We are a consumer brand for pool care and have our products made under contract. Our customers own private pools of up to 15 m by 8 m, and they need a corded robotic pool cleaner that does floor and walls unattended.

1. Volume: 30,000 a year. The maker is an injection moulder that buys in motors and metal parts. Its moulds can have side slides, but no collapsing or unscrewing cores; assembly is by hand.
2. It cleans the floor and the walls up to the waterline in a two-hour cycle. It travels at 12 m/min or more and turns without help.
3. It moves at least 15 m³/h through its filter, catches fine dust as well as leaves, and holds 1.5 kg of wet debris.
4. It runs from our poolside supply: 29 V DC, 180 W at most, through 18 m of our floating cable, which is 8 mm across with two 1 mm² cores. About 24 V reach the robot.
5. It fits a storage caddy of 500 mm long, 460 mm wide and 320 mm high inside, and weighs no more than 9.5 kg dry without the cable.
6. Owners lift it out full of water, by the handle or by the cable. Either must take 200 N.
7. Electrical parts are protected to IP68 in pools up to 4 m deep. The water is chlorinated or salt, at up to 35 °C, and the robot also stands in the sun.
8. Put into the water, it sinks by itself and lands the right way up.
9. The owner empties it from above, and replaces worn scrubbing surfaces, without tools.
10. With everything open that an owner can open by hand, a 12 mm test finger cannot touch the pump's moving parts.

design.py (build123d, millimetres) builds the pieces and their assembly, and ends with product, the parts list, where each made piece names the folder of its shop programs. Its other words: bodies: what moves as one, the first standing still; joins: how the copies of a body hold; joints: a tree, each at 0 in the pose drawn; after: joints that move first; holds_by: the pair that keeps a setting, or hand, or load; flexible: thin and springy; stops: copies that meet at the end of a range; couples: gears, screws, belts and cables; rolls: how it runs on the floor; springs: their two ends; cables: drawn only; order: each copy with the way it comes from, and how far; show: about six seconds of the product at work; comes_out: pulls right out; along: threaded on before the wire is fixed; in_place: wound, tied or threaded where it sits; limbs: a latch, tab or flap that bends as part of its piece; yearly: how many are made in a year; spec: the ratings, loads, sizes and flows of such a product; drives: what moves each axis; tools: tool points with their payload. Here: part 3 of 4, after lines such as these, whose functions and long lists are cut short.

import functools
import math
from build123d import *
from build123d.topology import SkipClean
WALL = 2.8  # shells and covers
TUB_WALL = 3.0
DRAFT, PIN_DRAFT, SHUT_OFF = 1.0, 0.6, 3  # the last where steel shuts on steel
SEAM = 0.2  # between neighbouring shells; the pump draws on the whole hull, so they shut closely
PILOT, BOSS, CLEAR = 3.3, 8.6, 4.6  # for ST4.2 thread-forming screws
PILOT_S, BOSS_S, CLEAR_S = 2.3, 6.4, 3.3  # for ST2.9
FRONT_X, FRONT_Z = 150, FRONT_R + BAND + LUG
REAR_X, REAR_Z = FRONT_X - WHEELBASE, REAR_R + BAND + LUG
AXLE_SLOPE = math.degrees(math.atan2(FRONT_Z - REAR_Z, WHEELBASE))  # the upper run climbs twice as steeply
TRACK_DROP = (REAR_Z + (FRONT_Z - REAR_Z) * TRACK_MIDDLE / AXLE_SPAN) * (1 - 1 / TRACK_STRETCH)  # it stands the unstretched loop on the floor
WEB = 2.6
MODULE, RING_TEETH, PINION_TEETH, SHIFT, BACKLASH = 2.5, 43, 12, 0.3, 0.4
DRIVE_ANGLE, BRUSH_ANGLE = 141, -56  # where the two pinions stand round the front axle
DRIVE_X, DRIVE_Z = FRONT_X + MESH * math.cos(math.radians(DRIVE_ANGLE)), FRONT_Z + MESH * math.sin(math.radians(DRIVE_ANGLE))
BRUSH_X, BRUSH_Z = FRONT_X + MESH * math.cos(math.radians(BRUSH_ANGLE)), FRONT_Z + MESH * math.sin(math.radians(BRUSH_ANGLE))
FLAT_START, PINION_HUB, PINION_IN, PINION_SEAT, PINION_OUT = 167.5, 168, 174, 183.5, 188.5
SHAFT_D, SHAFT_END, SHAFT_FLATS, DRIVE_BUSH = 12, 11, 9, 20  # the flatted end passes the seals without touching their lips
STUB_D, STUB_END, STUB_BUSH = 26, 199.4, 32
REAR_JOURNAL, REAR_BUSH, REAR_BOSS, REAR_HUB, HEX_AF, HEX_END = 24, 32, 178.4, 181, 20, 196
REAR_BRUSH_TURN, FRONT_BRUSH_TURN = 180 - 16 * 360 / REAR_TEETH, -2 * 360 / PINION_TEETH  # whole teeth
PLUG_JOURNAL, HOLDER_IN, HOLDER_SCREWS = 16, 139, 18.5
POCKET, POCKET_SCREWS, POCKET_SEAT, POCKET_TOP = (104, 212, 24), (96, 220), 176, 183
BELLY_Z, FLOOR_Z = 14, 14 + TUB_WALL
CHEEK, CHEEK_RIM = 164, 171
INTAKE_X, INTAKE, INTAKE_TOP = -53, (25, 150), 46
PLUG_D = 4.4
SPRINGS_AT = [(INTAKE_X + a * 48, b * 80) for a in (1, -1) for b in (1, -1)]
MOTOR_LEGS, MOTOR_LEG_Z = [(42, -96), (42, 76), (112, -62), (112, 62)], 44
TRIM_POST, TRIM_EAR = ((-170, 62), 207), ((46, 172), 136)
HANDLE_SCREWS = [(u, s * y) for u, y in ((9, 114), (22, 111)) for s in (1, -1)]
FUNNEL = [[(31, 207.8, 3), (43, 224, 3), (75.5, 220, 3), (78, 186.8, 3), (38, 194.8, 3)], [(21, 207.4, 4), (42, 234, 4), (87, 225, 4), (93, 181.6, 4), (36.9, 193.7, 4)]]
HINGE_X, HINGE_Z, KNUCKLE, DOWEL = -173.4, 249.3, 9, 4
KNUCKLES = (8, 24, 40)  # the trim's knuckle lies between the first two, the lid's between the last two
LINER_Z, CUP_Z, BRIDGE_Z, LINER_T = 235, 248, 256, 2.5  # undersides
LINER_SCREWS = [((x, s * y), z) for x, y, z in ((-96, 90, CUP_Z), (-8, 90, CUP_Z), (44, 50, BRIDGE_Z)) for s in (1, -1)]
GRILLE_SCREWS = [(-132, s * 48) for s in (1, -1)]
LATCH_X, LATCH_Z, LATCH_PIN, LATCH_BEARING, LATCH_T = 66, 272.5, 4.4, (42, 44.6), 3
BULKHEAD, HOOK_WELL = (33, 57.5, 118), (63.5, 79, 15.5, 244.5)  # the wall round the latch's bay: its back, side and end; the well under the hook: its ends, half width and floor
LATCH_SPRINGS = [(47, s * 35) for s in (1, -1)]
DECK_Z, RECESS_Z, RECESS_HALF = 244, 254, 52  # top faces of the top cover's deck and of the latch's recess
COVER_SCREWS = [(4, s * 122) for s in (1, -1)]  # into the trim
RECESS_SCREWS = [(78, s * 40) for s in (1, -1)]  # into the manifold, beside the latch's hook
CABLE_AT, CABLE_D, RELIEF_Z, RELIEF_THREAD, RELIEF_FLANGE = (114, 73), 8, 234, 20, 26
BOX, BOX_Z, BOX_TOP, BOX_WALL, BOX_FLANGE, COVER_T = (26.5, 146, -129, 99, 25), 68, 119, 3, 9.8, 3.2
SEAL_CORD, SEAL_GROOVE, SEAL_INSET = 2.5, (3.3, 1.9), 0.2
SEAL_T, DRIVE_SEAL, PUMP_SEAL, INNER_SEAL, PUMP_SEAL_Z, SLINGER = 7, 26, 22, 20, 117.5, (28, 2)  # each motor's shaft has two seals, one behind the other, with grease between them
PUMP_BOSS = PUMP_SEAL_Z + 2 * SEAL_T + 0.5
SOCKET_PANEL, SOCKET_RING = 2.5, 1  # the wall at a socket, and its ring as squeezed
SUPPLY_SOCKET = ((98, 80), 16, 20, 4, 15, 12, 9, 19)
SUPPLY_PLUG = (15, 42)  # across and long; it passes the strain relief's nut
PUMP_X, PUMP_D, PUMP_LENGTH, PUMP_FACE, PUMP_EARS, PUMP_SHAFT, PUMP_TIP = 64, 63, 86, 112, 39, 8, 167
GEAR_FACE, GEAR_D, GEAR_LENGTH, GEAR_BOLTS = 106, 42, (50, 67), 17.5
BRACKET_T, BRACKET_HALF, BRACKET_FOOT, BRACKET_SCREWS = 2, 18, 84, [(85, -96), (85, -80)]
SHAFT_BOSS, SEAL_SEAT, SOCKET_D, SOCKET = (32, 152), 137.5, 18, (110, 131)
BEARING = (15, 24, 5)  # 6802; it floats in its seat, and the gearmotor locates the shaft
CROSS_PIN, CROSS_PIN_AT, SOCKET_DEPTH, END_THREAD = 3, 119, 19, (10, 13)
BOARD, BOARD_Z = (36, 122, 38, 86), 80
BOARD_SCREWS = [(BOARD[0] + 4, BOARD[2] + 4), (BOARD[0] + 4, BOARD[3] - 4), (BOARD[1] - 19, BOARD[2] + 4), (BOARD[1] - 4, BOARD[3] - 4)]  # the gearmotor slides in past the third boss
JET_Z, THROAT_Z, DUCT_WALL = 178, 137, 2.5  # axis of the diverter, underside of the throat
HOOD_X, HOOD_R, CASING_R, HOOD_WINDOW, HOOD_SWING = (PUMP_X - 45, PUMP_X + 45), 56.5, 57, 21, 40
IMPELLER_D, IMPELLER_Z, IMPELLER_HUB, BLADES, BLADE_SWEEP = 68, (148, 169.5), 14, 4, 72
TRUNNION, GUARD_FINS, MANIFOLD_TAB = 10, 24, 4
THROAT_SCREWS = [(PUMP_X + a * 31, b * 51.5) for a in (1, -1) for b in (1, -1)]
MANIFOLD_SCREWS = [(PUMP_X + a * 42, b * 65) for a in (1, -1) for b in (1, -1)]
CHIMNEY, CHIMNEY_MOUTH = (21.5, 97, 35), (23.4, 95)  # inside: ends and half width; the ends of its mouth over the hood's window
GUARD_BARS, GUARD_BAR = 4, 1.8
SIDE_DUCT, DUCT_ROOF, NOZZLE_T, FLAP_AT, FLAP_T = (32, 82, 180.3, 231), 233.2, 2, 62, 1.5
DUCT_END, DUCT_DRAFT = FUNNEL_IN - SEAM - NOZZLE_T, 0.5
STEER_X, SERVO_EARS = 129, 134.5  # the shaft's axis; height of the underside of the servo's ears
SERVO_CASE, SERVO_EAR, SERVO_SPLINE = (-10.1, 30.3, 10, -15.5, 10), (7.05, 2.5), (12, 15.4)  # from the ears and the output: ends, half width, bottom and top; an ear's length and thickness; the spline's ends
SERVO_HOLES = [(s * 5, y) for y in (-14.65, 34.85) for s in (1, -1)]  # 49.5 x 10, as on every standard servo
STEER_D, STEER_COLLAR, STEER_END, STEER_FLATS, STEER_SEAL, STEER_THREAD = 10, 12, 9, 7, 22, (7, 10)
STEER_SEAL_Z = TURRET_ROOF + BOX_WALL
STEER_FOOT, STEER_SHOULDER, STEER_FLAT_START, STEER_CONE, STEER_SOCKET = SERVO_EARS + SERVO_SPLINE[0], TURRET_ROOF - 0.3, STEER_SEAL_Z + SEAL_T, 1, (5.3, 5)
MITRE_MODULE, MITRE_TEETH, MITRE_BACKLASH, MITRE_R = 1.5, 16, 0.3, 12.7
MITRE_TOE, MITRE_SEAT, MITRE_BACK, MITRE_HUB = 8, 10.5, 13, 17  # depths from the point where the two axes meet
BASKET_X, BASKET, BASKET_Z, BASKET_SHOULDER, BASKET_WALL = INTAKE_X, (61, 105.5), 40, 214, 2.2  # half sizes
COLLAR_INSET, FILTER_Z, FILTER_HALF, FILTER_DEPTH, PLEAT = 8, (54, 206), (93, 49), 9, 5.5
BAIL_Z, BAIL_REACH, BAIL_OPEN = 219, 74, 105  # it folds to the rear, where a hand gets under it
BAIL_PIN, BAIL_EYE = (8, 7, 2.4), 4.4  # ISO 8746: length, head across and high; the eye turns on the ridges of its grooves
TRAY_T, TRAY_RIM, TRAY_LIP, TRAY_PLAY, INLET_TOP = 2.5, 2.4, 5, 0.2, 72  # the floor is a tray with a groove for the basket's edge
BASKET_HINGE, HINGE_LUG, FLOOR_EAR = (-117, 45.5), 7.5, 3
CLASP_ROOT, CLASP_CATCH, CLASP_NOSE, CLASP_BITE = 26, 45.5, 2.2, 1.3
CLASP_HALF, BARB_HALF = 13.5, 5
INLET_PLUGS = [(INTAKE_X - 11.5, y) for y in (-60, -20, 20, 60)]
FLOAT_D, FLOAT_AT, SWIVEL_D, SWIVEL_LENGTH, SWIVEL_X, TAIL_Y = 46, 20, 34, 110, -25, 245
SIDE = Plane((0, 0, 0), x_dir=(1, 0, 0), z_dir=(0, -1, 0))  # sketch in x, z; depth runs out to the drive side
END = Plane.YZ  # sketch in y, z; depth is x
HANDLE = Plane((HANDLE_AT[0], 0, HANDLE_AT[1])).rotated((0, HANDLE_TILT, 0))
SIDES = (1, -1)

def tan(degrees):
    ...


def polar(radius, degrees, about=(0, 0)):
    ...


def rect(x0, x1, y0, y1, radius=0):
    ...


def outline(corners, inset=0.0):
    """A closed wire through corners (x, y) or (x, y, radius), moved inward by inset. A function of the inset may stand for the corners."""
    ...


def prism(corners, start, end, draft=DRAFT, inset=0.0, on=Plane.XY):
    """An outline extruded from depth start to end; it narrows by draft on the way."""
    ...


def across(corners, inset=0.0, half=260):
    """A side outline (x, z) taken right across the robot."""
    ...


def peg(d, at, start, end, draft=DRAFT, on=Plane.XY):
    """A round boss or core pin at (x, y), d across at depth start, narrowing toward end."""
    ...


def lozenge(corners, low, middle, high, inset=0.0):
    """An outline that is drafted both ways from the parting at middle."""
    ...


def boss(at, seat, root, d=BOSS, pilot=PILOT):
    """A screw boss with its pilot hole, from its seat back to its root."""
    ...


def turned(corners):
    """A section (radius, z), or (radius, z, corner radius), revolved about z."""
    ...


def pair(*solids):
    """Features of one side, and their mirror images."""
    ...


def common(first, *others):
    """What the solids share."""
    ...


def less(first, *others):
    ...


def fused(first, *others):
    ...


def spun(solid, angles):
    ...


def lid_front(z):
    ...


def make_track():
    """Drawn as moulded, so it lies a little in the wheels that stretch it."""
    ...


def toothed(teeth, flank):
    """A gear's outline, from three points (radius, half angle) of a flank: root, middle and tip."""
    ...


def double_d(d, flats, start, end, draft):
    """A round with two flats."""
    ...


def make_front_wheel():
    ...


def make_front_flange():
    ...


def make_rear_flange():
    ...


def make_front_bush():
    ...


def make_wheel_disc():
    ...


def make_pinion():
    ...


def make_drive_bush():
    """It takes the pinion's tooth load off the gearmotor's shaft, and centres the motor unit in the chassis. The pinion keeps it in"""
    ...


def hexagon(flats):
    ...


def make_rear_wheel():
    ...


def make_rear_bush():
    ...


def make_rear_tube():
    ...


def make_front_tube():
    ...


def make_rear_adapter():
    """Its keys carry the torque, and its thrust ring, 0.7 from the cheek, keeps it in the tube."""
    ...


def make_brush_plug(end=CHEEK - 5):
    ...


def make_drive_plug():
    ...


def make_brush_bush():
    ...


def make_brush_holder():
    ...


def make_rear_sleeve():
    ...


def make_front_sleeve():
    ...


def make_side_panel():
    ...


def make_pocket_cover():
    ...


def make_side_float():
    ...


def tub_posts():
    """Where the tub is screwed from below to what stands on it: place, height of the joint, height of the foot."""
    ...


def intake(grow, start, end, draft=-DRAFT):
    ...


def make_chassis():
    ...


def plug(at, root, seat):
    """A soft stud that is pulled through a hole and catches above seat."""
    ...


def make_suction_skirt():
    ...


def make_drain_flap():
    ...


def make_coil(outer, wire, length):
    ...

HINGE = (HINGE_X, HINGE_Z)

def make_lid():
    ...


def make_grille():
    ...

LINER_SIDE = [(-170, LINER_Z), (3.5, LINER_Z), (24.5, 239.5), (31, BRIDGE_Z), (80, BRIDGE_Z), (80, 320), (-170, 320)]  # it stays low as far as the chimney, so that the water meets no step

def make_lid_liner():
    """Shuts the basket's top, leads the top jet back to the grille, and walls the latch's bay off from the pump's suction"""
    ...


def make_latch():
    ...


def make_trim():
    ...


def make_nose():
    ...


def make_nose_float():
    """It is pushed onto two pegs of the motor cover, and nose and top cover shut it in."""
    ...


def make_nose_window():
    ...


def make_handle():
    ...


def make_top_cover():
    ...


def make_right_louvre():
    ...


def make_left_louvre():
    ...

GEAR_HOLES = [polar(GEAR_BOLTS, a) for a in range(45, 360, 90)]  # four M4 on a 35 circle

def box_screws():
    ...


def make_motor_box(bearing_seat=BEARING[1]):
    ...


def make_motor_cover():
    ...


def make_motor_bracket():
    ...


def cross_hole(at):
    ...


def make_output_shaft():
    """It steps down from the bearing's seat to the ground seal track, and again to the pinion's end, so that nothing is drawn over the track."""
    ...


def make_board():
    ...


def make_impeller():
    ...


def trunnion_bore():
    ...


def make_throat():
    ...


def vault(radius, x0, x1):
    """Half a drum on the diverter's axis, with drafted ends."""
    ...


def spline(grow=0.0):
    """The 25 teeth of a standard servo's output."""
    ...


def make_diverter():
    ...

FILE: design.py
def mitre_teeth(depth):
    """The teeth of a mitre gear, cut across its axis at that depth under the apex; they are involute on the back cone."""
    cone, roll = MITRE_MODULE * MITRE_TEETH / math.sqrt(2), lambda a: math.tan(a) - a
    base, half = cone * math.cos(math.radians(20)), (MITRE_MODULE * math.pi - MITRE_BACKLASH) / 4 / cone + roll(math.radians(20))
    flank = [(depth * math.tan(math.pi / 4 + math.atan(h / cone)), math.sqrt(2) * math.degrees(half - roll(math.acos(min(base / (cone + h), 1))))) for h in (-1.25 * MITRE_MODULE, 0, MITRE_MODULE)]
    return toothed(MITRE_TEETH, flank).moved(Pos(0, 0, -depth))


def make_mitre_gear():
    hub = STEER_END + 4
    with BuildPart() as gear:
        add(Solid.make_loft([mitre_teeth(depth) for depth in (MITRE_BACK, MITRE_TOE)], ruled=True))
        add(peg(2 * MITRE_R, (0, 0), -MITRE_BACK, -MITRE_TOE), mode=Mode.INTERSECT)
        add(turned([(0, -MITRE_BACK), (hub / 2 + 2, -MITRE_BACK), (hub / 2 + 0.9, 1.6 - MITRE_BACK), (0, 1.6 - MITRE_BACK)]), mode=Mode.SUBTRACT)  # cored round the hub
        add(peg(hub, (0, 0), -MITRE_SEAT, -MITRE_HUB))
        add(double_d(STEER_END + 0.1, STEER_FLATS + 0.1, -MITRE_SEAT, -MITRE_HUB, -PIN_DRAFT), mode=Mode.SUBTRACT)
        add(peg(CLEAR_S, (0, 0), -MITRE_SEAT, -MITRE_TOE, 0), mode=Mode.SUBTRACT)
    return gear.part


def make_steering_shaft():
    """Its collar keeps it under the turret's roof, on the servo's spline. The flatted end passes the seal without touching its lip."""
    r, collar, tail, foot, tip = STEER_D / 2, STEER_COLLAR / 2, STEER_END / 2, STEER_FOOT, JET_Z - MITRE_SEAT
    with BuildPart() as shaft:
        with BuildSketch(Plane.XZ):
            Polygon((0, foot), (collar - 0.3, foot), (collar, foot + 0.3), (collar, STEER_SHOULDER - 0.3), (collar - 0.3, STEER_SHOULDER), (r, STEER_SHOULDER),
                    (r, STEER_FLAT_START - STEER_CONE), (tail, STEER_FLAT_START), (tail, tip - 0.5), (tail - 0.5, tip), (0, tip), align=None)
        revolve(axis=Axis.Z)
        add([peg(STEER_SOCKET[0], (0, 0), foot, foot + STEER_SOCKET[1], 0), prism(spline(-0.01), foot, SERVO_EARS + SERVO_SPLINE[1] + 0.4, 0)], mode=Mode.SUBTRACT)
        add([peg(3, (0, 0), tip, tip - STEER_THREAD[0], 0), peg(2.5, (0, 0), tip, tip - STEER_THREAD[1], 0)], mode=Mode.SUBTRACT)  # M3
        add([prism(rect(-r, r, *sorted((s * STEER_FLATS / 2, s * STEER_D))), STEER_FLAT_START, tip, 0) for s in SIDES], mode=Mode.SUBTRACT)
    return shaft.part


def side_bore():
    """The right side duct's passage: the window in the casing, the seat of its flap, and its mouth."""
    x0, x1, low, high = SIDE_DUCT
    passage = less(prism(rect(*SIDE_DUCT), FLAP_AT, HOOD_WINDOW + DUCT_WALL, 0.5, 1.3, SIDE), less(vault(CASING_R + DUCT_WALL, 0, 120), across(rect(0, 120, JET_Z + 37, 260))))
    return fused(passage, prism(rect(*SIDE_DUCT), FLAP_AT, DUCT_END + 1, -0.5, 0, SIDE))


def chimney_mouth():
    return rect(*CHIMNEY_MOUTH, -HOOD_WINDOW, HOOD_WINDOW, 2)


def make_manifold():
    """The top cover roofs the front of its chimney: the water passes under and beside the hook's well, and leaves at the back into the lid."""
    (x0, x1, low, high), (c0, c1, half), (back, front, side, floor), w, top = SIDE_DUCT, CHIMNEY, HOOK_WELL, DUCT_WALL, RECESS_Z - WALL
    chimney, well = rect(c0, c1, -half, half, 2), rect(back, front, -side, side, 1)
    under_cover = across([(0, JET_Z), (0, DECK_Z - WALL), *((lid_front(z) + 4.2, z) for z in (DECK_Z - WALL, top)), (120, top), (120, JET_Z)])
    places = [HOOD_WINDOW * (2 * (k + 1) / (GUARD_BARS + 1) - 1) for k in range(GUARD_BARS)]
    bars = [prism(rect(c0 - 1, c1 + 1, y - GUARD_BAR / 2, y + GUARD_BAR / 2), floor - 2, high, 0.6) for y in places]
    with BuildPart() as manifold:
        add(common(less(prism(chimney, high - 9, RECESS_Z, 0.6, -w), prism(chimney, high - 9, RECESS_Z, -0.6)), under_cover))
        add([vault(CASING_R + w, HOOD_X[0] - w, HOOD_X[1] + w), prism(rect(x0 - 2.4, x1 + 2.4, -DUCT_END, DUCT_END), JET_Z, DUCT_ROOF, DUCT_DRAFT)])
        add([*(boss(at, top, DUCT_ROOF) for at in RECESS_SCREWS), *(prism(rect(x - 4.5, x + 4.5, *sorted((y * 1.07, y * 0.88)), 2), JET_Z, JET_Z + MANIFOLD_TAB) for x, y in MANIFOLD_SCREWS)])
        add(prism(chimney_mouth(), high - 1, floor), mode=Mode.SUBTRACT)
        add(bars)  # finger guard, for when the lid is open; it carries the well
        add(less(prism(well, top, floor - 2, -0.6, -1.8), prism(well, top, floor, 0.6)))  # it shuts the hook's hole from below
        add([vault(CASING_R, *HOOD_X), across(LINER_SIDE, -0.3), trunnion_bore()], mode=Mode.SUBTRACT)
        add(pair(side_bore(), prism(rect(x0 + 1.1, x1 - 1.1, -FLAP_AT - FLAP_T, -FLAP_AT), high - 0.5, high + 3, 0)), mode=Mode.SUBTRACT)
        add([peg(CLEAR_S, at, JET_Z, JET_Z + MANIFOLD_TAB, 0) for at in MANIFOLD_SCREWS], mode=Mode.SUBTRACT)
    return manifold.part

def make_nozzle():
    """It shuts a side duct's end but for the mouth of the louvre's funnel."""
    x0, x1, _, _ = SIDE_DUCT
    with BuildPart() as nozzle:
        add(prism(rect(x0 - 4, x1 + 2.4, JET_Z, DUCT_ROOF, 1), 0, NOZZLE_T))
        add(prism(FUNNEL[0], 0, NOZZLE_T, -DRAFT, 0.9), mode=Mode.SUBTRACT)
    return nozzle.part


def jet_flap_outline():
    """From the roof of its duct: its head lies on it, and its shoulders catch under it."""
    x0, x1, low, high = SIDE_DUCT
    half, foot = (x1 - x0) / 2 - 0.4, low + 0.4 - DUCT_ROOF
    side = [(half, foot), (half, high - DUCT_ROOF - 0.2), (half - 0.8, high - DUCT_ROOF - 0.2), (half - 0.8, 0), (half + 3, 0), (half + 3, 5)]
    return side + [(-x, y) for x, y in side[::-1]]


def make_jet_flap():
    with BuildPart() as flap:
        with BuildSketch():
            Polygon(*jet_flap_outline(), align=None)
        extrude(amount=FLAP_T)
    return flap.part


# ---------------------------------------------------------------- filter basket
def basket_plan():
    return rect(BASKET_X - BASKET[0], BASKET_X + BASKET[0], -BASKET[1], BASKET[1], 2)


def filter_planes():
    """The outer faces of the basket at the middles of its windows: front and rear, then the two sides."""
    ways = [Vector(1, 0), Vector(-1, 0), Vector(0, -1), Vector(0, 1)]
    return [Plane((BASKET_X + w.X * BASKET[0], w.Y * BASKET[1], sum(FILTER_Z) / 2), x_dir=(-w.Y, w.X, 0), z_dir=w) for w in ways]


def filter_window(half):
    height = (FILTER_Z[1] - FILTER_Z[0]) / 2
    return rect(-half, half, -height, height, 3)


def basket_wall(z):
    return BASKET_WALL + (z - BASKET_Z) * tan(0.5)


def make_basket():
    (a, b), (hx, hz), under, front = BASKET, BASKET_HINGE, BASKET_SHOULDER - 2.4, BASKET_X + BASKET[0]
    heel, back = 2 * hx - (BASKET_X - a - TRAY_RIM), BASKET_X - a + 1
    lug = [(back, hz - 4), (hx - 4, hz - 4, 3.9), (hx - 4, hz + 4, 3), (heel, hz + 4), (heel, hz + 8), (back, hz + 8.1)]  # the open floor lies against its heel
    nose = [(front - 1, CLASP_CATCH - 5.2), (front, CLASP_CATCH - 5.2), (front + CLASP_NOSE, CLASP_CATCH - 2.2), (front + CLASP_NOSE, CLASP_CATCH - 0.1), (front - 1, CLASP_CATCH - 0.1)]
    low, high = (polar(t, 180 - BAIL_OPEN, polar(BAIL_Z - BASKET_SHOULDER, 90 - BAIL_OPEN, (BASKET_X, BAIL_Z))) for t in (2.5, 11))
    stop = [(low[0] - 0.2, BASKET_SHOULDER - 1), low, high, (high[0] + 2, high[1]), (high[0] + 8, BASKET_SHOULDER - 1)]
    with BuildPart() as basket:
        add([prism(basket_plan(), BASKET_Z, BASKET_SHOULDER, 0), prism(basket_plan(), BASKET_SHOULDER, LINER_Z, 0.6, COLLAR_INSET)])
        add(pair(peg(8, (BASKET_X, BAIL_Z), b - COLLAR_INSET - 1, b - COLLAR_INSET + 2, on=SIDE), prism(lug, b - HINGE_LUG, b, 0, on=SIDE)))
        add([across(nose, half=8), *pair(common(across(stop), prism(rect(BASKET_X, front, 2.5 - b, 5.2 - b), BASKET_SHOULDER - 1, LINER_Z, 0.6)))])  # the clasp's nose, the bail's stops
        add([prism(basket_plan(), BASKET_Z, under, 0.5, BASKET_WALL), prism(basket_plan(), under, LINER_Z, 0.6, COLLAR_INSET + 2.3)], mode=Mode.SUBTRACT)
        add([prism(filter_window(FILTER_HALF[k // 2]), 0, -5, 1, on=plane) for k, plane in enumerate(filter_planes())], mode=Mode.SUBTRACT)
        add(pair(peg(DOWEL - 0.05, (BASKET_X, BAIL_Z), b - 14, b, 0, SIDE), peg(DOWEL - 0.05, BASKET_HINGE, b - HINGE_LUG, b, 0, SIDE)), mode=Mode.SUBTRACT)
    return basket.part


def barb_blade(end):
    """The steel that comes up through the clasp's root, as far forward as end, and forms the underside of its barb."""
    front, foot = BASKET_X + BASKET[0], CLASP_ROOT - 3
    side = [(front - 0.3, foot), (end, foot), (end, CLASP_CATCH), (front + CLASP_NOSE - CLASP_BITE - 0.3, CLASP_CATCH), (front - 0.1, BASKET_Z)]
    return common(across(side), prism(rect(front - 9, front + 9, -BARB_HALF - 0.2, BARB_HALF + 0.2), CLASP_CATCH, foot, -SHUT_OFF))


def make_basket_floor():
    """It lies under all four walls. Its rim keeps them from bowing out, and its lip keeps sand from the joint."""
    (a, b), (hx, hz), under, top = BASKET, BASKET_HINGE, BASKET_Z - TRAY_T, BASKET_Z + TRAY_LIP
    front, lip, r = BASKET_X + a, BASKET_WALL + TRAY_PLAY, KNUCKLE / 2
    arm, edge = front + CLASP_NOSE + 0.4, BASKET_X - a + lip
    clasp = [(front - 2.2, under + 1), (front - 2, CLASP_ROOT - 2), (arm + 1.9, CLASP_ROOT - 2), (arm + 2.1, CLASP_CATCH + 1), (arm + 4, CLASP_CATCH + 3.5), (arm + 4, CLASP_CATCH + 4.7), (arm + 0.1, CLASP_CATCH + 4.7), (arm - 0.1, CLASP_ROOT), (front + 0.15, CLASP_ROOT), (front, under + 1)]
    tooth = front + CLASP_NOSE - CLASP_BITE
    barb = [(arm + 1, CLASP_CATCH), (tooth, CLASP_CATCH), (tooth, CLASP_CATCH + 0.8), (arm + 0.2, CLASP_CATCH + 4), (arm + 1, CLASP_CATCH + 4)]
    ear = common(across([(hx - r - 0.1, under), (hx + r + 0.1, under), (hx + r, hz + r, r - 0.1), (hx - r, hz + r, r - 0.1)]), prism(rect(hx - 9, hx + 9, -b - TRAY_PLAY - FLOOR_EAR, -b - TRAY_PLAY), under, hz + r, 0.5))
    ramp = across([(edge, BASKET_Z), (edge + 3, BASKET_Z + 3), (edge + 4, BASKET_Z + 3), (edge + 4.1, BASKET_Z)], half=b - lip - 1)  # the rear lip swings out under the wall
    with BuildPart() as floor:
        add(prism(basket_plan(), under, top, 1, -TRAY_RIM))
        add([prism(basket_plan(), BASKET_Z, top, -1, -TRAY_PLAY), *pair(prism(rect(hx - 9, BASKET_X - a + 3, -b - TRAY_PLAY, HINGE_LUG + 0.5 - b), BASKET_Z, top, -1))], mode=Mode.SUBTRACT)
        add(common(less(prism(basket_plan(), BASKET_Z, top, 2, lip), prism(basket_plan(), BASKET_Z, top, -1, lip + 2)), across([(edge, BASKET_Z), (edge + TRAY_LIP, top), (front, top), (front, BASKET_Z)])))
        add([ramp, *pair(ear), intake(6.1, INLET_TOP, BASKET_Z)])
        add(prism(rect(front, front + 9, -CLASP_HALF - 1, CLASP_HALF + 1), under, top, -0.6), mode=Mode.SUBTRACT)
        add([common(across(clasp), prism(rect(front - 9, front + 9, -CLASP_HALF, CLASP_HALF), CLASP_CATCH + 5, CLASP_ROOT - 3, SHUT_OFF)), across(barb, half=BARB_HALF)])
        add([intake(3.8, INLET_TOP - 2.5, under), prism(rect(INTAKE_X - 7, INTAKE_X + 16, -78, 78, 2), INLET_TOP, INLET_TOP - 2.5, 0)], mode=Mode.SUBTRACT)
        add([*(peg(PLUG_D, at, INLET_TOP, INLET_TOP - 2.5, 0) for at in INLET_PLUGS), barb_blade(arm - 0.1)], mode=Mode.SUBTRACT)
        add(pair(peg(DOWEL + 0.25, BASKET_HINGE, b, b + 4, 0, SIDE)), mode=Mode.SUBTRACT)
    return floor.part


def make_inlet_flap():
    with BuildPart() as flap:
        add(prism(rect(INTAKE_X - 18.5, INTAKE_X + 18.5, -81, 81, 3), INLET_TOP, INLET_TOP + FLAP_T, 0))
        add([plug(at, -INLET_TOP - 1, 2.55 - INLET_TOP).mirror(Plane.XY) for at in INLET_PLUGS])
    return flap.part


def make_bail():
    inner, grip, r = BASKET[1] - COLLAR_INSET + 2.3, BASKET_X - BAIL_REACH, BAIL_Z - BASKET_SHOULDER
    with BuildPart() as bail:
        add(lozenge(rect(grip, BASKET_X + 9, -inner - 3.5, inner + 3.5, 7), BAIL_Z - r, BAIL_Z, BAIL_Z + r))
        add([prism(rect(grip + 11, BASKET_X + 20, -inner, inner, 1.5), BAIL_Z, BAIL_Z + s * r, -DRAFT) for s in SIDES], mode=Mode.SUBTRACT)
        add([prism(rect(grip + 3, grip + 8, -inner, inner, 2), BAIL_Z + s * 1.25, BAIL_Z + s * r, -DRAFT) for s in SIDES], mode=Mode.SUBTRACT)  # the grip is an H
        add(across([(BASKET_X + r - 0.1, BAIL_Z - r, r - 0.1), (grip, BAIL_Z - r), (grip, BAIL_Z + r), (BASKET_X + r - 0.1, BAIL_Z + r, r - 0.1)]), mode=Mode.INTERSECT)
        add(pair(peg(BAIL_EYE, (BASKET_X, BAIL_Z), inner - 1, inner + 4, 0, SIDE)), mode=Mode.SUBTRACT)
    return bail.part


def make_filter_frame(half, columns):
    window, height = filter_window(half), (FILTER_Z[1] - FILTER_Z[0]) / 2
    step = (2 * half - 7) / columns
    catches = [(x, s, basket_wall(FILTER_Z[s > 0]) + 0.1) for x in (-half / 2, half / 2) for s in SIDES]
    with BuildPart() as frame:
        add([prism(window, 0, 2, 1, -3.4), prism(window, 0, -FILTER_DEPTH, 1, 0.15)])
        add(prism(window, 0, -FILTER_DEPTH, -0.6, 2.1), mode=Mode.SUBTRACT)
        add([prism(rect(5 - half + k * step, 2 - half + (k + 1) * step, *sorted((s * 1.5, s * (height - 5))), 2), 0, 2, -1) for k in range(columns) for s in SIDES], mode=Mode.SUBTRACT)
        add([prism([(s * (height + u), -z) for u, z in ((-1, catch), (0.65, catch), (0.65, catch + 0.6), (-0.6, catch + 4), (-1, catch + 4))], x - 6, x + 6, 0, on=END) for x, s, catch in catches])
        add([prism(rect(x - 6.5, x + 6.5, *sorted((s * (height - 0.15), s * (height + 1.1)))), 0, 2, 0) for x, s, catch in catches], mode=Mode.SUBTRACT)  # windows that mould the barbs
    return frame.part


def make_long_filter_frame():
    return make_filter_frame(FILTER_HALF[0], 4)


def make_short_filter_frame():
    return make_filter_frame(FILTER_HALF[1], 3)


# ---------------------------------------------------------------- bought parts
def make_pleats(half):
    """Polyester fleece; the four packs make 0.27 m2."""
    width, height, deep = half - 2.6, (FILTER_Z[1] - FILTER_Z[0]) / 2 - 2.15, FILTER_DEPTH - 0.1
    folds = round(2 * width / PLEAT)
    step = (2 * width - 2) / folds
    outer, inner = [(-width, 0)], [(-width, -0.5)]
    for x in (1 - width + k * step for k in range(folds)):
        outer += [(x + 0.5, 0), (x + step / 2, 1 - deep), (x + step - 0.5, 0)]
        inner += [(x + 0.1, -0.5), (x + step / 2 - 0.15, -deep), (x + step / 2 + 0.15, -deep), (x + step - 0.1, -0.5)]
    with BuildPart() as pleats:
        add(prism([*outer, (width, 0), (width, -0.5), *inner[::-1]], -height, height, 0, on=SIDE))
    return pleats.part


def make_screw(d, length, head, height, tip):
    """A cross-recessed pan head."""
    with BuildPart() as screw:
        add(turned([(0, -length), (tip[0] / 2, -length), (d / 2, tip[1] - length), (d / 2, 0), (head / 2, 0), (head / 2, height * 0.55), (head * 0.32, height), (0, height)]))
        add(spun(prism([(-head * 0.27, height), (-head * 0.06, height * 0.3), (head * 0.06, height * 0.3), (head * 0.27, height)], -d * 0.11, d * 0.11, 0, on=SIDE), (0, 90)), mode=Mode.SUBTRACT)
    return screw.part


def make_st42(length):
    return make_screw(4.2, length, 8, 3.49, (0.8, 3.36))


def make_st29(length):
    return make_screw(2.9, length, 5.5, 2.41, (0.6, 2.32))


def make_m4(length):
    return make_screw(4, length, 8, 3.1, (3.1, 0.48))


def make_m3(length):
    return make_screw(3, length, 5.6, 2.4, (2.4, 0.35))


def make_round(section):
    """A bought part that is a section (radius, z) revolved."""
    with BuildPart() as part:
        add(turned(section))
    return part.part


def pin_grooves(length):
    return spun(prism([(1.5, 0), (2.2, -0.5), (2.2, 0.5)], 0, length, 0), (0, 120, 240))


def make_grooved_pin(length):
    """ISO 8741: the half that goes in first has three grooves. Their ridges, which bite into the plastic, are left off"""
    with BuildPart() as pin:
        add(turned([(0, 0), (1.6, 0), (2, 0.4), (2, length - 0.4), (1.6, length), (0, length)]))
        add(pin_grooves(length / 2), mode=Mode.SUBTRACT)
    return pin.part


def make_bail_pin():
    """ISO 8746: its round head keeps the bail's arm on. The ridges of its three grooves are left off"""
    (length, head, height), r = BAIL_PIN, DOWEL / 2
    with BuildPart() as pin:
        with BuildSketch(Plane.XZ):
            with BuildLine():
                Polyline((0, length + height), (0, 0), (r - 0.3, 0), (r, 1.2), (r, length), (head / 2, length))
                TangentArc((0, length + height), (head / 2, length), tangent=(1, 0))
            make_face()
        revolve(axis=Axis.Z)
        add(pin_grooves(length - 1), mode=Mode.SUBTRACT)
    return pin.part


def make_spring_pin():
    """ISO 8752, as it sits in its hole."""
    r, half = CROSS_PIN / 2, SOCKET_D / 2
    with BuildPart() as pin:
        add(turned([(r - 0.6, -half), (r - 0.25, -half), (r, 0.6 - half), (r, half - 0.6), (r - 0.25, half), (r - 0.6, half)]))
        add(prism(rect(0, r, -0.18, 0.18), -half, half, 0), mode=Mode.SUBTRACT)
    return pin.part


def make_lip_seal(shaft, bore):
    """Its open side is at the top, toward the water, whose pressure shuts the lip."""
    r, rim = shaft / 2, bore / 2
    return make_round([(rim - 0.4, SEAL_T), (rim + 0.12, SEAL_T - 0.7), (rim + 0.12, 0.7), (rim - 0.4, 0), (r + 1.5, 0), (r + 1.4, 1.6), (r - 0.25, 4.6), (r - 0.25, 5.2), (r + 1.6, 6.6), (r + 2.5, 6), (r + 2.1, 2), (rim - 1.4, 2), (rim - 1.4, SEAL_T)])


def make_box_seal():
    path = outline(rect(*BOX), SEAL_INSET)
    with BuildPart() as seal:
        add(Solid.sweep(Face(Wire.make_circle(SEAL_CORD / 2, Plane(path @ 0, z_dir=path % 0))), path))
    return seal.part


def make_socket(at, thread, flange, high, tail, coupling, long, flats):
    """A sealed panel connector; its contacts are left off"""
    return make_round([(0, -tail), (thread / 2, -tail), (thread / 2, 0), (flange / 2, 0), (flange / 2, high), (coupling / 2, high), (coupling / 2, high + long), (0, high + long)])


def make_cable_plug(size, socket, cable):
    """Moulded onto its cable; the coupling nut is at the bottom."""
    (d, length), (coupling, long) = size, socket[5:7]
    return make_round([(coupling / 2, 0), (d / 2, 0), (d / 2, long + 4), (d / 2 - 0.5, long + 4), (d / 2 - 0.5, length - 12), (cable / 2 + 1, length), (0, length), (0, long), (coupling / 2, long)])


def make_locknut(thread, flats, height):
    with BuildPart() as nut:
        add(prism(hexagon(flats), 0, height, 0))
        add(peg(thread, (0, 0), 0, height, 0), mode=Mode.SUBTRACT)
    return nut.part


def make_socket_ring(at, thread, flange, *_):
    """Drawn 1.2 thick, as it is sold."""
    return make_round(rect(thread / 2 + 0.1, flange / 2, -0.1, SOCKET_RING + 0.1))


def make_strain_relief():
    """Moulded onto the cable, with a sleeve that eases its bend."""
    r, thread, flange = CABLE_D / 2, RELIEF_THREAD / 2, RELIEF_FLANGE / 2
    return make_round([(r, -10), (thread, -10), (thread, 0), (flange, 0), (flange, 5, 2), (thread - 1, 7), (r + 1.5, 18), (r, 18)])


def make_gearmotor():
    r, (gearbox, can) = GEAR_D / 2, GEAR_LENGTH
    with BuildPart() as motor:
        add(turned([(4.05, -3), (4.05, 2.5), (12.5, 2.5), (12.5, 0), (r, 0), (r, -gearbox), (r - 0.4, -gearbox), (r - 0.4, -gearbox - can, 2), (6, -gearbox - can), (6, -gearbox - can - 3), (0, -gearbox - can - 3), (0, -3)]))
        add([peg(4, at, 0, -8, 0) for at in GEAR_HOLES], mode=Mode.SUBTRACT)
    return motor.part


def make_motor_shaft(tip, *cuts):
    """An 8 mm shaft, from the motor's face."""
    with BuildPart() as shaft:
        add(turned([(0, -3), (3.99, -3), (3.99, tip - 0.5), (3.5, tip), (0, tip)]))
        add(list(cuts), mode=Mode.SUBTRACT)
    return shaft.part


def make_gearmotor_shaft():
    return make_motor_shaft(22, cross_hole(CROSS_PIN_AT - GEAR_FACE))


def make_pump_rotor():
    """With a flat at 7, and M4 in its end."""
    tip = PUMP_TIP - PUMP_FACE
    return make_motor_shaft(tip, prism(rect(-4, 4, 3, 5), IMPELLER_Z[0] - 1 - PUMP_FACE, tip, 0), peg(4, (0, 0), tip, tip - 10, 0))


def make_pump_motor():
    r = PUMP_D / 2
    with BuildPart() as motor:
        add(turned([(4.05, -3), (4.05, 3), (12.5, 3), (12.5, 0), (r, 0), (r, -PUMP_LENGTH, 3), (0, -PUMP_LENGTH), (0, -3)]))
        add([prism(rect(-6, 6, *sorted((s * 20, s * (PUMP_EARS + 6))), 5.5), 0, -3, 0) for s in SIDES])
        add([peg(CLEAR, (0, s * PUMP_EARS), 0, -3, 0) for s in SIDES], mode=Mode.SUBTRACT)
    return motor.part


def make_servo():
    """Its ears' holes are those of the eyelets that come with it."""
    (near, far, half, bottom, top), (ear, thick) = SERVO_CASE, SERVO_EAR
    with BuildPart() as servo:
        add([prism(rect(-half, half, near, far, 1), bottom, top, 0), prism(rect(-half, half, near - ear, far + ear, 3), 0, thick, 0), peg(13, (0, 0), top, top + 1.6, 0)])
        add([peg(6.3, (0, 0), top - 0.4, top + 1.6, 0), *(peg(CLEAR_S, at, 0, thick, 0) for at in SERVO_HOLES)], mode=Mode.SUBTRACT)
    return servo.part


def make_servo_output():
    with BuildPart() as output:
        add([peg(5.9, (0, 0), SERVO_CASE[4] - 0.4, SERVO_SPLINE[0], 0), prism(spline(), *SERVO_SPLINE, 0)])
        add(turned([(0, 0), (3, 0), (3, SERVO_SPLINE[1] - 0.7), (2.3, SERVO_SPLINE[1]), (0, SERVO_SPLINE[1])]), mode=Mode.INTERSECT)  # lead-in
    return output.part


def make_cable_float():
    with BuildPart() as ball:
        Sphere(FLOAT_D / 2)
        Cylinder(CABLE_D / 2, FLOAT_D, mode=Mode.SUBTRACT)
    return ball.part


def make_swivel_half():
    r, half = SWIVEL_D / 2, SWIVEL_LENGTH / 2
    return make_round([(0, 0), (r - 0.8, 0), (r, 0.8), (r, half - 22, 6), (r - 6, half - 14), (r - 7, half, 2), (CABLE_D / 2, half), (CABLE_D / 2, half - 12), (0, half - 12)])


# ---------------------------------------------------------------- assembly
UP, DOWN, FORWARD, BACK, RIGHT, LEFT = [0, 0, 1], [0, 0, -1], [1, 0, 0], [-1, 0, 0], [0, -1, 0], [0, 1, 0]
OUTWARD = (RIGHT, LEFT)
FRONT, REAR, DRIVE, BRUSH = (FRONT_X, FRONT_Z), (REAR_X, REAR_Z), (DRIVE_X, DRIVE_Z), (BRUSH_X, BRUSH_Z)
DRIVE_TURN, BRUSH_TURN = (a + (AXLE_SLOPE - a) * RING_TEETH / PINION_TEETH + turn for a, turn in ((DRIVE_ANGLE, 0), (BRUSH_ANGLE, FRONT_BRUSH_TURN)))
REAR_TURN = AXLE_SLOPE + REAR_BRUSH_TURN
BOX_LID = BOX_TOP + COVER_T
SOCKET_Z = BOX_LID + SOCKET_RING
SUPPLY_AT, APEX = SUPPLY_SOCKET[0], (STEER_X, 0, JET_Z)
BOARD_AT = ((BOARD[0] + BOARD[1]) / 2, (BOARD[2] + BOARD[3]) / 2)
BOARD_PLUGS = {"supply": (94, 80), "pump": (52, 80), "drive": (84, 43), "servo": (116, 58)}
FLOOR_SPRING, LATCH_SPRING = (14, 1, BASKET_Z - TRAY_T - FLOOR_Z), (6.2, 0.6, LATCH_Z - LATCH_T / 2 - BRIDGE_Z - LINER_T)  # outside, wire, fitted length


def axle(side, centre, turn=0.0):
    """The place of a piece of the running gear: side is 1 on the right and -1 on the left."""
    return Plane((centre[0], 0, centre[1]), x_dir=(*polar(1, turn)[:1], 0, polar(1, turn)[1]), z_dir=(0, -side, 0)).location


def facing(point, way):
    return Plane(tuple(point), z_dir=tuple(way)).location


if __name__ == "__main__":
    st42_13, st42_16, st29_13, m4_10 = make_st42(13), make_st42(16), make_st29(13), make_m4(10)
    track, front_wheel, front_flange, front_bush, wheel_disc, pinion = make_track(), make_front_wheel(), make_front_flange(), make_front_bush(), make_wheel_disc(), make_pinion()
    rear_wheel, rear_flange, rear_bush, rear_adapter, brush_bush, brush_holder = make_rear_wheel(), make_rear_flange(), make_rear_bush(), make_rear_adapter(), make_brush_bush(), make_brush_holder()
    side_panel, pocket_cover, side_float, jet_flap, swivel_half = make_side_panel(), make_pocket_cover(), make_side_float(), make_jet_flap(), make_swivel_half()
    long_frame, short_frame, long_pleats, short_pleats = make_long_filter_frame(), make_short_filter_frame(), make_pleats(FILTER_HALF[0]), make_pleats(FILTER_HALF[1])
    floor_spring, latch_spring, st42_19, st29_9, m4_8 = make_coil(*FLOOR_SPRING), make_coil(*LATCH_SPRING), make_st42(19), make_st29(9.5), make_m4(8)
    nozzle, hinge_pin, bail_pin, tray_pin = make_nozzle(), make_grooved_pin(30), make_bail_pin(), make_grooved_pin(10)
    rear_sleeve, front_sleeve, drive_seal = make_rear_sleeve(), make_front_sleeve(), make_lip_seal(SHAFT_D, DRIVE_SEAL)
    drive, servo, steering = axle(1, DRIVE, DRIVE_TURN), Pos(STEER_X, 0, SERVO_EARS), Pos(STEER_X, 0) * Rot(0, 0, 180 / MITRE_TEETH)
    mitre_gear, mitres = make_mitre_gear(), (steering * Pos(0, 0, JET_Z), Plane(APEX, x_dir=LEFT, z_dir=FORWARD).location)
    body_screws = [(*at, top - TUB_WALL) for at, top, foot in tub_posts()[:6]] + [(TRIM_EAR[0][0], s * TRIM_EAR[0][1], TRIM_EAR[1] - TUB_WALL) for s in SIDES]
    assembly = Compound(children=[
        make_chassis(),  # Chassis-1
        make_suction_skirt(),  # Suction skirt-1
        make_drain_flap(),  # Drain flap-1
        *[Pos(*at, FLOOR_Z) * floor_spring for at in SPRINGS_AT],  # Floor spring
        *[axle(s, REAR, AXLE_SLOPE) * side_float for s in SIDES],  # Side float
        *[axle(s, REAR, AXLE_SLOPE) * pocket_cover for s in SIDES],  # Pocket cover
        *[axle(s, REAR, AXLE_SLOPE) * Pos(a, 0, POCKET_SEAT + 2.5) * st42_13 for s in SIDES for a in POCKET_SCREWS],  # Pocket screw
        *[axle(s, REAR, AXLE_SLOPE) * side_panel for s in SIDES],  # Side panel
        *[Pos(0, 0, -TRACK_DROP) * axle(s, REAR, AXLE_SLOPE) * track for s in SIDES],  # Track
        *[axle(s, FRONT) * front_bush for s in SIDES],  # Front bush
        *[axle(s, FRONT, AXLE_SLOPE) * front_wheel for s in SIDES],  # Front wheel
        *[axle(s, FRONT) * front_flange for s in SIDES],  # Front flange
        *[axle(s, FRONT) * wheel_disc for s in SIDES],  # Wheel disc
        *[axle(s, FRONT) * Pos(0, 0, STUB_END + WEB) * st42_19 for s in SIDES],  # Front wheel screw
        axle(1, REAR, REAR_TURN) * make_rear_tube(),  # Rear brush tube-1
        *[axle(1, REAR, REAR_TURN + a) * rear_sleeve for a in (0, 180)],  # Rear brush sleeve
        *[axle(s, REAR, REAR_TURN) * rear_adapter for s in SIDES],  # Rear adapter
        *[axle(s, REAR) * rear_bush for s in SIDES],  # Rear bush
        *[axle(s, REAR, REAR_TURN) * rear_wheel for s in SIDES],  # Rear wheel
        *[axle(s, REAR) * rear_flange for s in SIDES],  # Rear flange
        *[axle(s, REAR) * Pos(0, 0, HEX_END + WEB) * st42_16 for s in SIDES],  # Rear wheel screw
        axle(1, BRUSH, BRUSH_TURN) * make_front_tube(),  # Front brush tube-1
        *[axle(1, BRUSH, BRUSH_TURN + a) * front_sleeve for a in (0, 180)],  # Front brush sleeve
        axle(1, BRUSH, BRUSH_TURN) * make_drive_plug(),  # Brush drive plug-1
        axle(-1, BRUSH, BRUSH_TURN) * make_brush_plug(),  # Brush plug-1
        *[axle(s, BRUSH) * brush_bush for s in SIDES],  # Brush bush
        *[axle(s, BRUSH, 90 - 90 * s) * brush_holder for s in SIDES],  # Brush holder
        *[axle(s, BRUSH) * Pos(a * HOLDER_SCREWS, 0, CHEEK) * st42_16 for s in SIDES for a in SIDES],  # Holder screw
        *[place * pinion for place in (drive, axle(1, BRUSH, BRUSH_TURN))],  # Pinion
        axle(1, BRUSH) * Pos(0, 0, PINION_SEAT + 2.5) * st42_16,  # Brush gear screw-1
        make_motor_box(),  # Motor box-1
        *[facing((*at, MOTOR_LEG_Z - TUB_WALL), DOWN) * st42_16 for at in MOTOR_LEGS],  # Motor unit screw
        make_motor_bracket(),  # Motor bracket-1
        *[Pos(*at, BRACKET_FOOT + BRACKET_T) * st42_13 for at in BRACKET_SCREWS],  # Bracket screw
        axle(1, DRIVE) * Pos(0, 0, GEAR_FACE) * make_gearmotor(),  # Gearmotor-1
        drive * Pos(0, 0, GEAR_FACE) * make_gearmotor_shaft(),  # Gearmotor shaft-1
        *[axle(1, DRIVE) * Pos(*at, GEAR_FACE + BRACKET_T) * m4_8 for at in GEAR_HOLES],  # Gearmotor screw
        drive * make_output_shaft(),  # Output shaft-1
        drive * facing((0, 0, CROSS_PIN_AT), LEFT) * make_spring_pin(),  # Shaft pin-1
        drive * Pos(0, 0, SOCKET[1]) * make_round(rect(BEARING[0] / 2, 8.95, 0, BEARING[2])),  # Bearing inner ring-1
        drive * Pos(0, 0, SOCKET[1]) * make_round(rect(9.15, BEARING[1] / 2, 0, BEARING[2], 0.3)),  # Bearing outer ring-1
        *[drive * Pos(0, 0, SEAL_SEAT + k * SEAL_T) * drive_seal for k in range(2)],  # Drive seal
        axle(1, DRIVE) * make_drive_bush(),  # Drive bush-1
        drive * Pos(0, 0, PINION_SEAT + 2.5) * m4_10,  # Pinion screw-1
        Pos(*BOARD_AT, BOARD_Z) * make_board(),  # Board-1
        *[Pos(*at, BOARD_Z + 1.6) * st29_9 for at in BOARD_SCREWS],  # Board screw
        Pos(0, 0, BOX_TOP - SEAL_GROOVE[1] + SEAL_CORD / 2) * make_box_seal(),  # Box seal-1
        make_motor_cover(),  # Motor cover-1
        *[Pos(*at, BOX_LID) * st29_13 for at in box_screws()],  # Box screw
        Pos(*SUPPLY_AT, BOX_LID) * make_socket_ring(*SUPPLY_SOCKET),  # Supply socket ring-1
        Pos(*SUPPLY_AT, SOCKET_Z) * make_socket(*SUPPLY_SOCKET),  # Supply socket-1
        facing((*SUPPLY_AT, BOX_LID - SOCKET_PANEL), DOWN) * make_locknut(SUPPLY_SOCKET[1], SUPPLY_SOCKET[7], 3),  # Supply socket nut-1
        Pos(*SUPPLY_AT, SOCKET_Z + SUPPLY_SOCKET[3]) * make_cable_plug(SUPPLY_PLUG, SUPPLY_SOCKET, CABLE_D),  # Supply plug-1
        servo * make_servo(),  # Servo-1
        steering * Pos(0, 0, SERVO_EARS) * make_servo_output(),  # Servo output-1
        *[servo * facing((*at, 0), DOWN) * st29_9 for at in SERVO_HOLES],  # Servo screw
        steering * make_steering_shaft(),  # Steering shaft-1
        Pos(STEER_X, 0, STEER_SEAL_Z) * make_lip_seal(STEER_D, STEER_SEAL),  # Steering seal-1
        *[place * mitre_gear for place in mitres],  # Mitre gear
        mitres[0] * Pos(0, 0, -MITRE_TOE) * make_m3(8),  # Steering screw-1
        mitres[1] * Pos(0, 0, -MITRE_TOE) * st29_9,  # Diverter screw-1
        Pos(PUMP_X, 0, PUMP_FACE) * make_pump_motor(),  # Pump motor-1
        Pos(PUMP_X, 0, PUMP_FACE) * make_pump_rotor(),  # Pump rotor-1
        *[facing((PUMP_X, s * PUMP_EARS, PUMP_FACE - 3), DOWN) * st42_13 for s in SIDES],  # Pump screw
        Pos(PUMP_X, 0, PUMP_SEAL_Z) * make_lip_seal(PUMP_SHAFT, INNER_SEAL),  # Inner pump seal-1
        Pos(PUMP_X, 0, PUMP_SEAL_Z + SEAL_T) * make_lip_seal(PUMP_SHAFT, PUMP_SEAL),  # Pump seal-1
        Pos(PUMP_X, 0, PUMP_BOSS + 0.6) * make_round(rect(PUMP_SHAFT / 2 - 0.2, SLINGER[0] / 2, 0, SLINGER[1])),  # Slinger-1
        make_throat(),  # Pump throat-1
        *[Pos(*at, THROAT_Z + DUCT_WALL) * st29_13 for at in THROAT_SCREWS],  # Throat screw
        Pos(PUMP_X, 0) * make_impeller(),  # Impeller-1
        Pos(PUMP_X, 0, IMPELLER_Z[1]) * m4_10,  # Impeller screw-1
        make_diverter(),  # Diverter-1
        make_manifold(),  # Manifold-1
        *[Pos(*at, JET_Z + MANIFOLD_TAB) * st29_13 for at in MANIFOLD_SCREWS],  # Manifold screw
        *[axle(s, (sum(SIDE_DUCT[:2]) / 2, DUCT_ROOF), 90 - 90 * s) * Pos(0, 0, FLAP_AT) * jet_flap for s in SIDES],  # Jet flap
        *[Pos(0, -s * DUCT_END, JET_Z) * Rot(-s * DUCT_DRAFT, 0, 0) * SIDE.location * Pos(0, -JET_Z, min(s, 0) * NOZZLE_T) * nozzle for s in SIDES],  # Nozzle
        make_nose_float(),  # Nose float-1
        make_nose(),  # Nose-1
        make_nose_window(),  # Nose window-1
        HANDLE.location * make_handle(),  # Handle-1
        *[HANDLE.location * facing((*at, -SEAM / 2 - WALL), DOWN) * st42_13 for at in HANDLE_SCREWS],  # Handle screw
        make_trim(),  # Trim-1
        *[facing(at, DOWN) * st42_16 for at in body_screws],  # Body screw
        make_right_louvre(),  # Right louvre-1
        make_left_louvre(),  # Left louvre-1
        make_top_cover(),  # Top cover-1
        *[Pos(*at, z) * st42_16 for places, z in ((COVER_SCREWS, DECK_Z), (RECESS_SCREWS, RECESS_Z)) for at in places],  # Cover screw
        Pos(*CABLE_AT, RELIEF_Z) * make_strain_relief(),  # Strain relief-1
        facing((*CABLE_AT, RELIEF_Z - WALL), DOWN) * make_locknut(RELIEF_THREAD, 24, 5),  # Strain relief nut-1
        make_lid(),  # Lid-1
        make_grille(),  # Grille-1

        make_lid_liner(),  # Lid liner-1
        *[facing((*at, z), DOWN) * st42_13 for at, z in LINER_SCREWS + [(at, LINER_Z) for at in GRILLE_SCREWS]],  # Liner screw
        make_latch(),  # Latch-1
        *[Pos(*at, BRIDGE_Z + LINER_T) * latch_spring for at in LATCH_SPRINGS],  # Latch spring
        *[axle(s, HINGE) * Pos(0, 0, KNUCKLES[0] + 1) * hinge_pin for s in SIDES],  # Hinge pin
        make_basket(),  # Basket-1
        make_basket_floor(),  # Basket floor-1
        *[axle(s, BASKET_HINGE) * Pos(0, 0, BASKET[1] + TRAY_PLAY + FLOOR_EAR - 10) * tray_pin for s in SIDES],  # Floor pin
        make_inlet_flap(),  # Inlet flap-1
        make_bail(),  # Bail-1
        *[axle(s, (BASKET_X, BAIL_Z)) * Pos(0, 0, BASKET[1] - COLLAR_INSET - 2) * bail_pin for s in SIDES],  # Bail pin
        *[plane.location * long_frame for plane in filter_planes()[:2]],  # Long filter frame
        *[plane.location * short_frame for plane in filter_planes()[2:]],  # Short filter frame
        *[plane.location * long_pleats for plane in filter_planes()[:2]],  # Long pleats
        *[plane.location * short_pleats for plane in filter_planes()[2:]],  # Short pleats
        facing((FLOAT_AT, TAIL_Y, FLOAT_D / 2), FORWARD) * make_cable_float(),  # Cable float-1
        facing((SWIVEL_X - SWIVEL_LENGTH / 2, TAIL_Y, SWIVEL_D / 2), FORWARD) * swivel_half,  # Swivel housing-1
        facing((SWIVEL_X - SWIVEL_LENGTH / 2, TAIL_Y, SWIVEL_D / 2), BACK) * make_swivel_half(),  # Swivel rotor-1
    ])


# ---------------------------------------------------------------- product
def copies(name, *numbers):
    """Names of copies: of the first so many, or of those listed."""
    return [f"{name}-{n}" for n in (range(1, numbers[0] + 1) if len(numbers) == 1 else numbers)]


def made(name, material, colour, **more):
    return {name: {"folder": name.lower().replace(" ", "_"), "material": material, "finish": colour, **more}}


def screws(size, *names):
    return {name: {"bought": size, "finish": "stainless steel"} for name in names}


def tapped(at, start, end, d=4, pitch=0.7):
    return {"male": False, "d": d, "pitch": pitch, "from": [*at, start], "to": [*at, end]}


def threaded(start, end, d, pitch):
    return {**tapped((0, 0), start, end, d, pitch), "male": True}


def put(names, way=UP, travel=60, **more):
    return {"put": [names] if isinstance(names, str) else names, "from": way, "travel": travel, **more}


def first(*names):
    return {"put": list(names)}


def sideways(name, travel=40, each=1):
    """Steps for what goes on from the right and from the left."""
    return [put([f"{name}-{k * each + n + 1}" for n in range(each)], way, travel) for k, way in enumerate(OUTWARD)]


def radial(degrees):
    x, z = polar(1, degrees)
    return [x, 0, z]


def sleeves(end, turn):
    return [put(f"{end} brush sleeve-{n}", radial(turn + 180 * n - 90), 40) for n in (1, 2)]


def hinge(name, on, moves, at, axis=LEFT, **more):
    return {"name": name, "type": "hinge", "on": on, "moves": moves, "at": list(at) if len(at) == 3 else [at[0], 0, at[1]], "axis": axis, **more}


def lead(d, colour, *points, body="frame"):
    return {"d": d, "finish": f"{colour} plastic", "through": [[body, list(at), list(way)] for at, way in points]}


def plug_top(name, shift=0.0):
    return (BOARD_PLUGS[name][0] + shift, BOARD_PLUGS[name][1], BOARD_Z + 11)


NAVY, PANEL, BLACK, SILVER, GREY, WHITE = (f"{c} plastic" for c in ("#343a52", "#282a40", "#1e1f28", "#b8b8c8", "#b9bccc", "#eeeeea"))
POM, GF_PP = "acetal (POM)", "PP-GF30"
GEARMOTOR = "planetary gear motor 42 mm, 24 V DC, 3000 rpm, 25:1, 120 rpm, 2.5 N m, 45 W, cross-drilled shaft"
PUMP_MOTOR = "DC motor 63 mm, 24 V, 3000 rpm, 0.32 N m, 100 W"
SERVO = "low-profile servo 40 x 20 x 25.5, metal gears, 25-tooth spline, 5 V, 1 N m, 5 W"
LID_OPEN, LATCH_OPEN, FLOOR_OPEN, BASKET_LIFT, BASKET_OUT = 181, 12, 180, 230, 540
WHEEL_TURN = 360 * RING_TEETH / PINION_TEETH  # of the drive, for one turn of the front wheels
CORES = (("red", -1), ("black", 1))
SUPPLY_TOP = SOCKET_Z + SUPPLY_SOCKET[3] + SUPPLY_PLUG[1]
CONNECTOR = "M12 T-coded, 63 V 12 A, IP68"

product = {
    "name": "Robotic pool cleaner",
    "yearly": 30000,
    "pieces": {
        **made("Chassis", "ASA", BLACK), **made("Suction skirt", "TPE", GREY), **made("Drain flap", "rubber EPDM", "black rubber"),
        **made("Floor spring", "stainless steel 304", "stainless steel"), **made("Side float", "foam", WHITE), **made("Nose float", "foam", WHITE), **made("Pocket cover", "PP", BLACK),
        **made("Side panel", "ASA", PANEL), **made("Track", "TPU", GREY),
        **made("Front bush", POM, WHITE), **made("Front wheel", "PP", BLACK), **made("Front flange", "PP", BLACK), **made("Wheel disc", POM, BLACK),
        **made("Rear brush tube", "PVC", GREY), **made("Rear brush sleeve", "TPE", GREY), **made("Rear adapter", POM, BLACK), **made("Rear bush", POM, WHITE),
        **made("Rear wheel", "PP", BLACK), **made("Rear flange", "PP", BLACK),
        **made("Front brush tube", "PVC", GREY), **made("Front brush sleeve", "TPE", GREY), **made("Brush drive plug", POM, BLACK), **made("Brush plug", POM, BLACK),
        **made("Brush bush", "HDPE", WHITE), **made("Brush holder", POM, BLACK), **made("Pinion", POM, WHITE), **made("Drive bush", POM, WHITE),
        **made("Motor box", GF_PP, BLACK), **made("Motor cover", GF_PP, BLACK), **made("Motor bracket", "galvanised steel DX51D", "zinc steel"),
        **made("Output shaft", "stainless steel 316", "stainless steel"), **made("Board", "FR4", "green plastic"), **made("Steering shaft", "stainless steel 316", "stainless steel"), **made("Mitre gear", POM, WHITE),
        **made("Pump throat", "ABS", BLACK), **made("Impeller", GF_PP, BLACK), **made("Diverter", POM, BLACK), **made("Manifold", "ABS", BLACK), **made("Nozzle", "ABS", BLACK), **made("Jet flap", "rubber EPDM", "black rubber"),
        **made("Nose", "ASA", NAVY), **made("Nose window", "PC", "#101018 plastic"), **made("Handle", "ASA", NAVY), **made("Trim", "ASA", SILVER),
        **made("Right louvre", "ASA", SILVER), **made("Left louvre", "ASA", SILVER), **made("Top cover", "ASA", SILVER),
        **made("Lid", "ASA", NAVY), **made("Grille", "ASA", SILVER), **made("Lid liner", "ABS", BLACK), **made("Latch", POM, SILVER), **made("Latch spring", "stainless steel 304", "stainless steel"),
        **made("Basket", "PP", WHITE), **made("Basket floor", "PP", WHITE), **made("Inlet flap", "rubber EPDM", "black rubber"), **made("Bail", "PP", WHITE),
        **made("Long filter frame", "ABS", BLACK), **made("Short filter frame", "ABS", BLACK),
        **screws("TAPPING 4.2x13", "Pocket screw", "Bracket screw", "Pump screw", "Handle screw", "Liner screw"),
        **screws("TAPPING 4.2x16", "Rear wheel screw", "Holder screw", "Brush gear screw", "Motor unit screw", "Body screw", "Cover screw"),
        **screws("TAPPING 4.2x19", "Front wheel screw"), **screws("TAPPING 2.9x13", "Box screw", "Throat screw", "Manifold screw"), **screws("TAPPING 2.9x9.5", "Board screw", "Servo screw", "Diverter screw"),
        **screws("ISO7045 M4x8", "Gearmotor screw"), **screws("ISO7045 M4x10", "Pinion screw", "Impeller screw"), **screws("ISO7045 M3x8", "Steering screw"),  # set with threadlocker
        "Shaft pin": {"bought": "slotted spring pin ISO 8752 3 x 18, heavy duty, 6.32 kN", "material": "spring steel", "finish": "blackened steel", "grams": 0.6, "flexible": True},
        **{name: {"bought": f"grooved pin 4 x {length}, ISO 8741, stainless A4", "material": "stainless steel 316", "finish": "stainless steel", "grams": length / 10} for name, length in (("Hinge pin", 30), ("Floor pin", 10))},
        "Bail pin": {"bought": "round-head grooved pin 4 x 8, ISO 8746, stainless A4", "material": "stainless steel 316", "finish": "stainless steel", "grams": 1.2},
        "Gearmotor": {"bought": GEARMOTOR, "material": "steel", "finish": "zinc steel", "grams": 690, "threads": [tapped(at, 0, -8) for at in GEAR_HOLES]},
        "Gearmotor shaft": {"bought": GEARMOTOR, "material": "steel", "finish": "steel", "grams": 10},
        "Pump motor": {"bought": PUMP_MOTOR, "material": "steel", "finish": "zinc steel", "grams": 980},
        "Pump rotor": {"bought": PUMP_MOTOR, "material": "stainless steel 316", "finish": "stainless steel", "grams": 22, "threads": [tapped((0, 0), PUMP_TIP - PUMP_FACE, PUMP_TIP - PUMP_FACE - 10)]},
        "Servo": {"bought": SERVO, "material": "PA6", "finish": BLACK, "grams": 46},
        "Servo output": {"bought": SERVO, "material": "stainless steel 316", "finish": "stainless steel", "grams": 0.9},
        "Bearing inner ring": {"bought": "BEARING 6802"},
        "Bearing outer ring": {"bought": "BEARING 6802"},
        **{name: {"bought": f"rotary shaft seal {shaft} x {bore} x {SEAL_T}, pressure type, 3 bar at 3000 rpm, NBR, stainless spring", "material": "rubber NBR", "finish": "black rubber", "grams": grams}
           for name, shaft, bore, grams in (("Drive seal", SHAFT_D, DRIVE_SEAL, 6), ("Pump seal", PUMP_SHAFT, PUMP_SEAL, 5), ("Inner pump seal", PUMP_SHAFT, INNER_SEAL, 4), ("Steering seal", STEER_D, STEER_SEAL, 5))},
        "Slinger": {"bought": "rubber shaft slinger 8 x 28 x 2, NBR", "material": "rubber NBR", "finish": "black rubber", "grams": 1.4},  # it throws sand clear of the seals
        "Box seal": {"bought": "O-ring 205 x 2.5, EPDM", "material": "rubber EPDM", "finish": "black rubber", "grams": 4},
        "Supply socket": {"bought": f"panel connector {CONNECTOR}, potted leads", "material": "stainless steel 316", "finish": "stainless steel", "grams": 18,
                          "threads": [threaded(0, -SUPPLY_SOCKET[4], SUPPLY_SOCKET[1], 1.5), threaded(SUPPLY_SOCKET[3], SUPPLY_SOCKET[3] + SUPPLY_SOCKET[6], SUPPLY_SOCKET[5], 1)]},
        "Supply socket ring": {"bought": "sealing ring M16, 1.2 thick, NBR", "material": "rubber NBR", "finish": "black rubber", "grams": 0.1},
        "Supply socket nut": {"bought": "locknut M16 x 1.5", "material": "stainless steel 316", "finish": "stainless steel", "grams": 2.7, "threads": [tapped((0, 0), 0, 3, SUPPLY_SOCKET[1], 1.5)]},
        "Supply plug": {"bought": f"moulded cable connector {CONNECTOR}", "material": "PA6", "finish": BLACK, "grams": 14, "threads": [tapped((0, 0), 0, SUPPLY_SOCKET[6], SUPPLY_SOCKET[5], 1)]},
        "Strain relief": {"bought": "moulded-on cable anchor M20 x 1.5 with bend sleeve, cable 8, holds 400 N", "material": "PA6", "finish": BLACK, "grams": 8, "threads": [threaded(0, -10, RELIEF_THREAD, 1.5)]},
        "Strain relief nut": {"bought": "locknut M20 x 1.5", "material": "PA6", "finish": BLACK, "grams": 1.1, "threads": [tapped((0, 0), 0, 5, RELIEF_THREAD, 1.5)]},
        "Long pleats": {"bought": "pleated polyester filter fleece 181 x 148 x 9", "material": "felt", "finish": WHITE, "grams": 20},
        "Short pleats": {"bought": "pleated polyester filter fleece 93 x 148 x 9", "material": "felt", "finish": WHITE, "grams": 10},
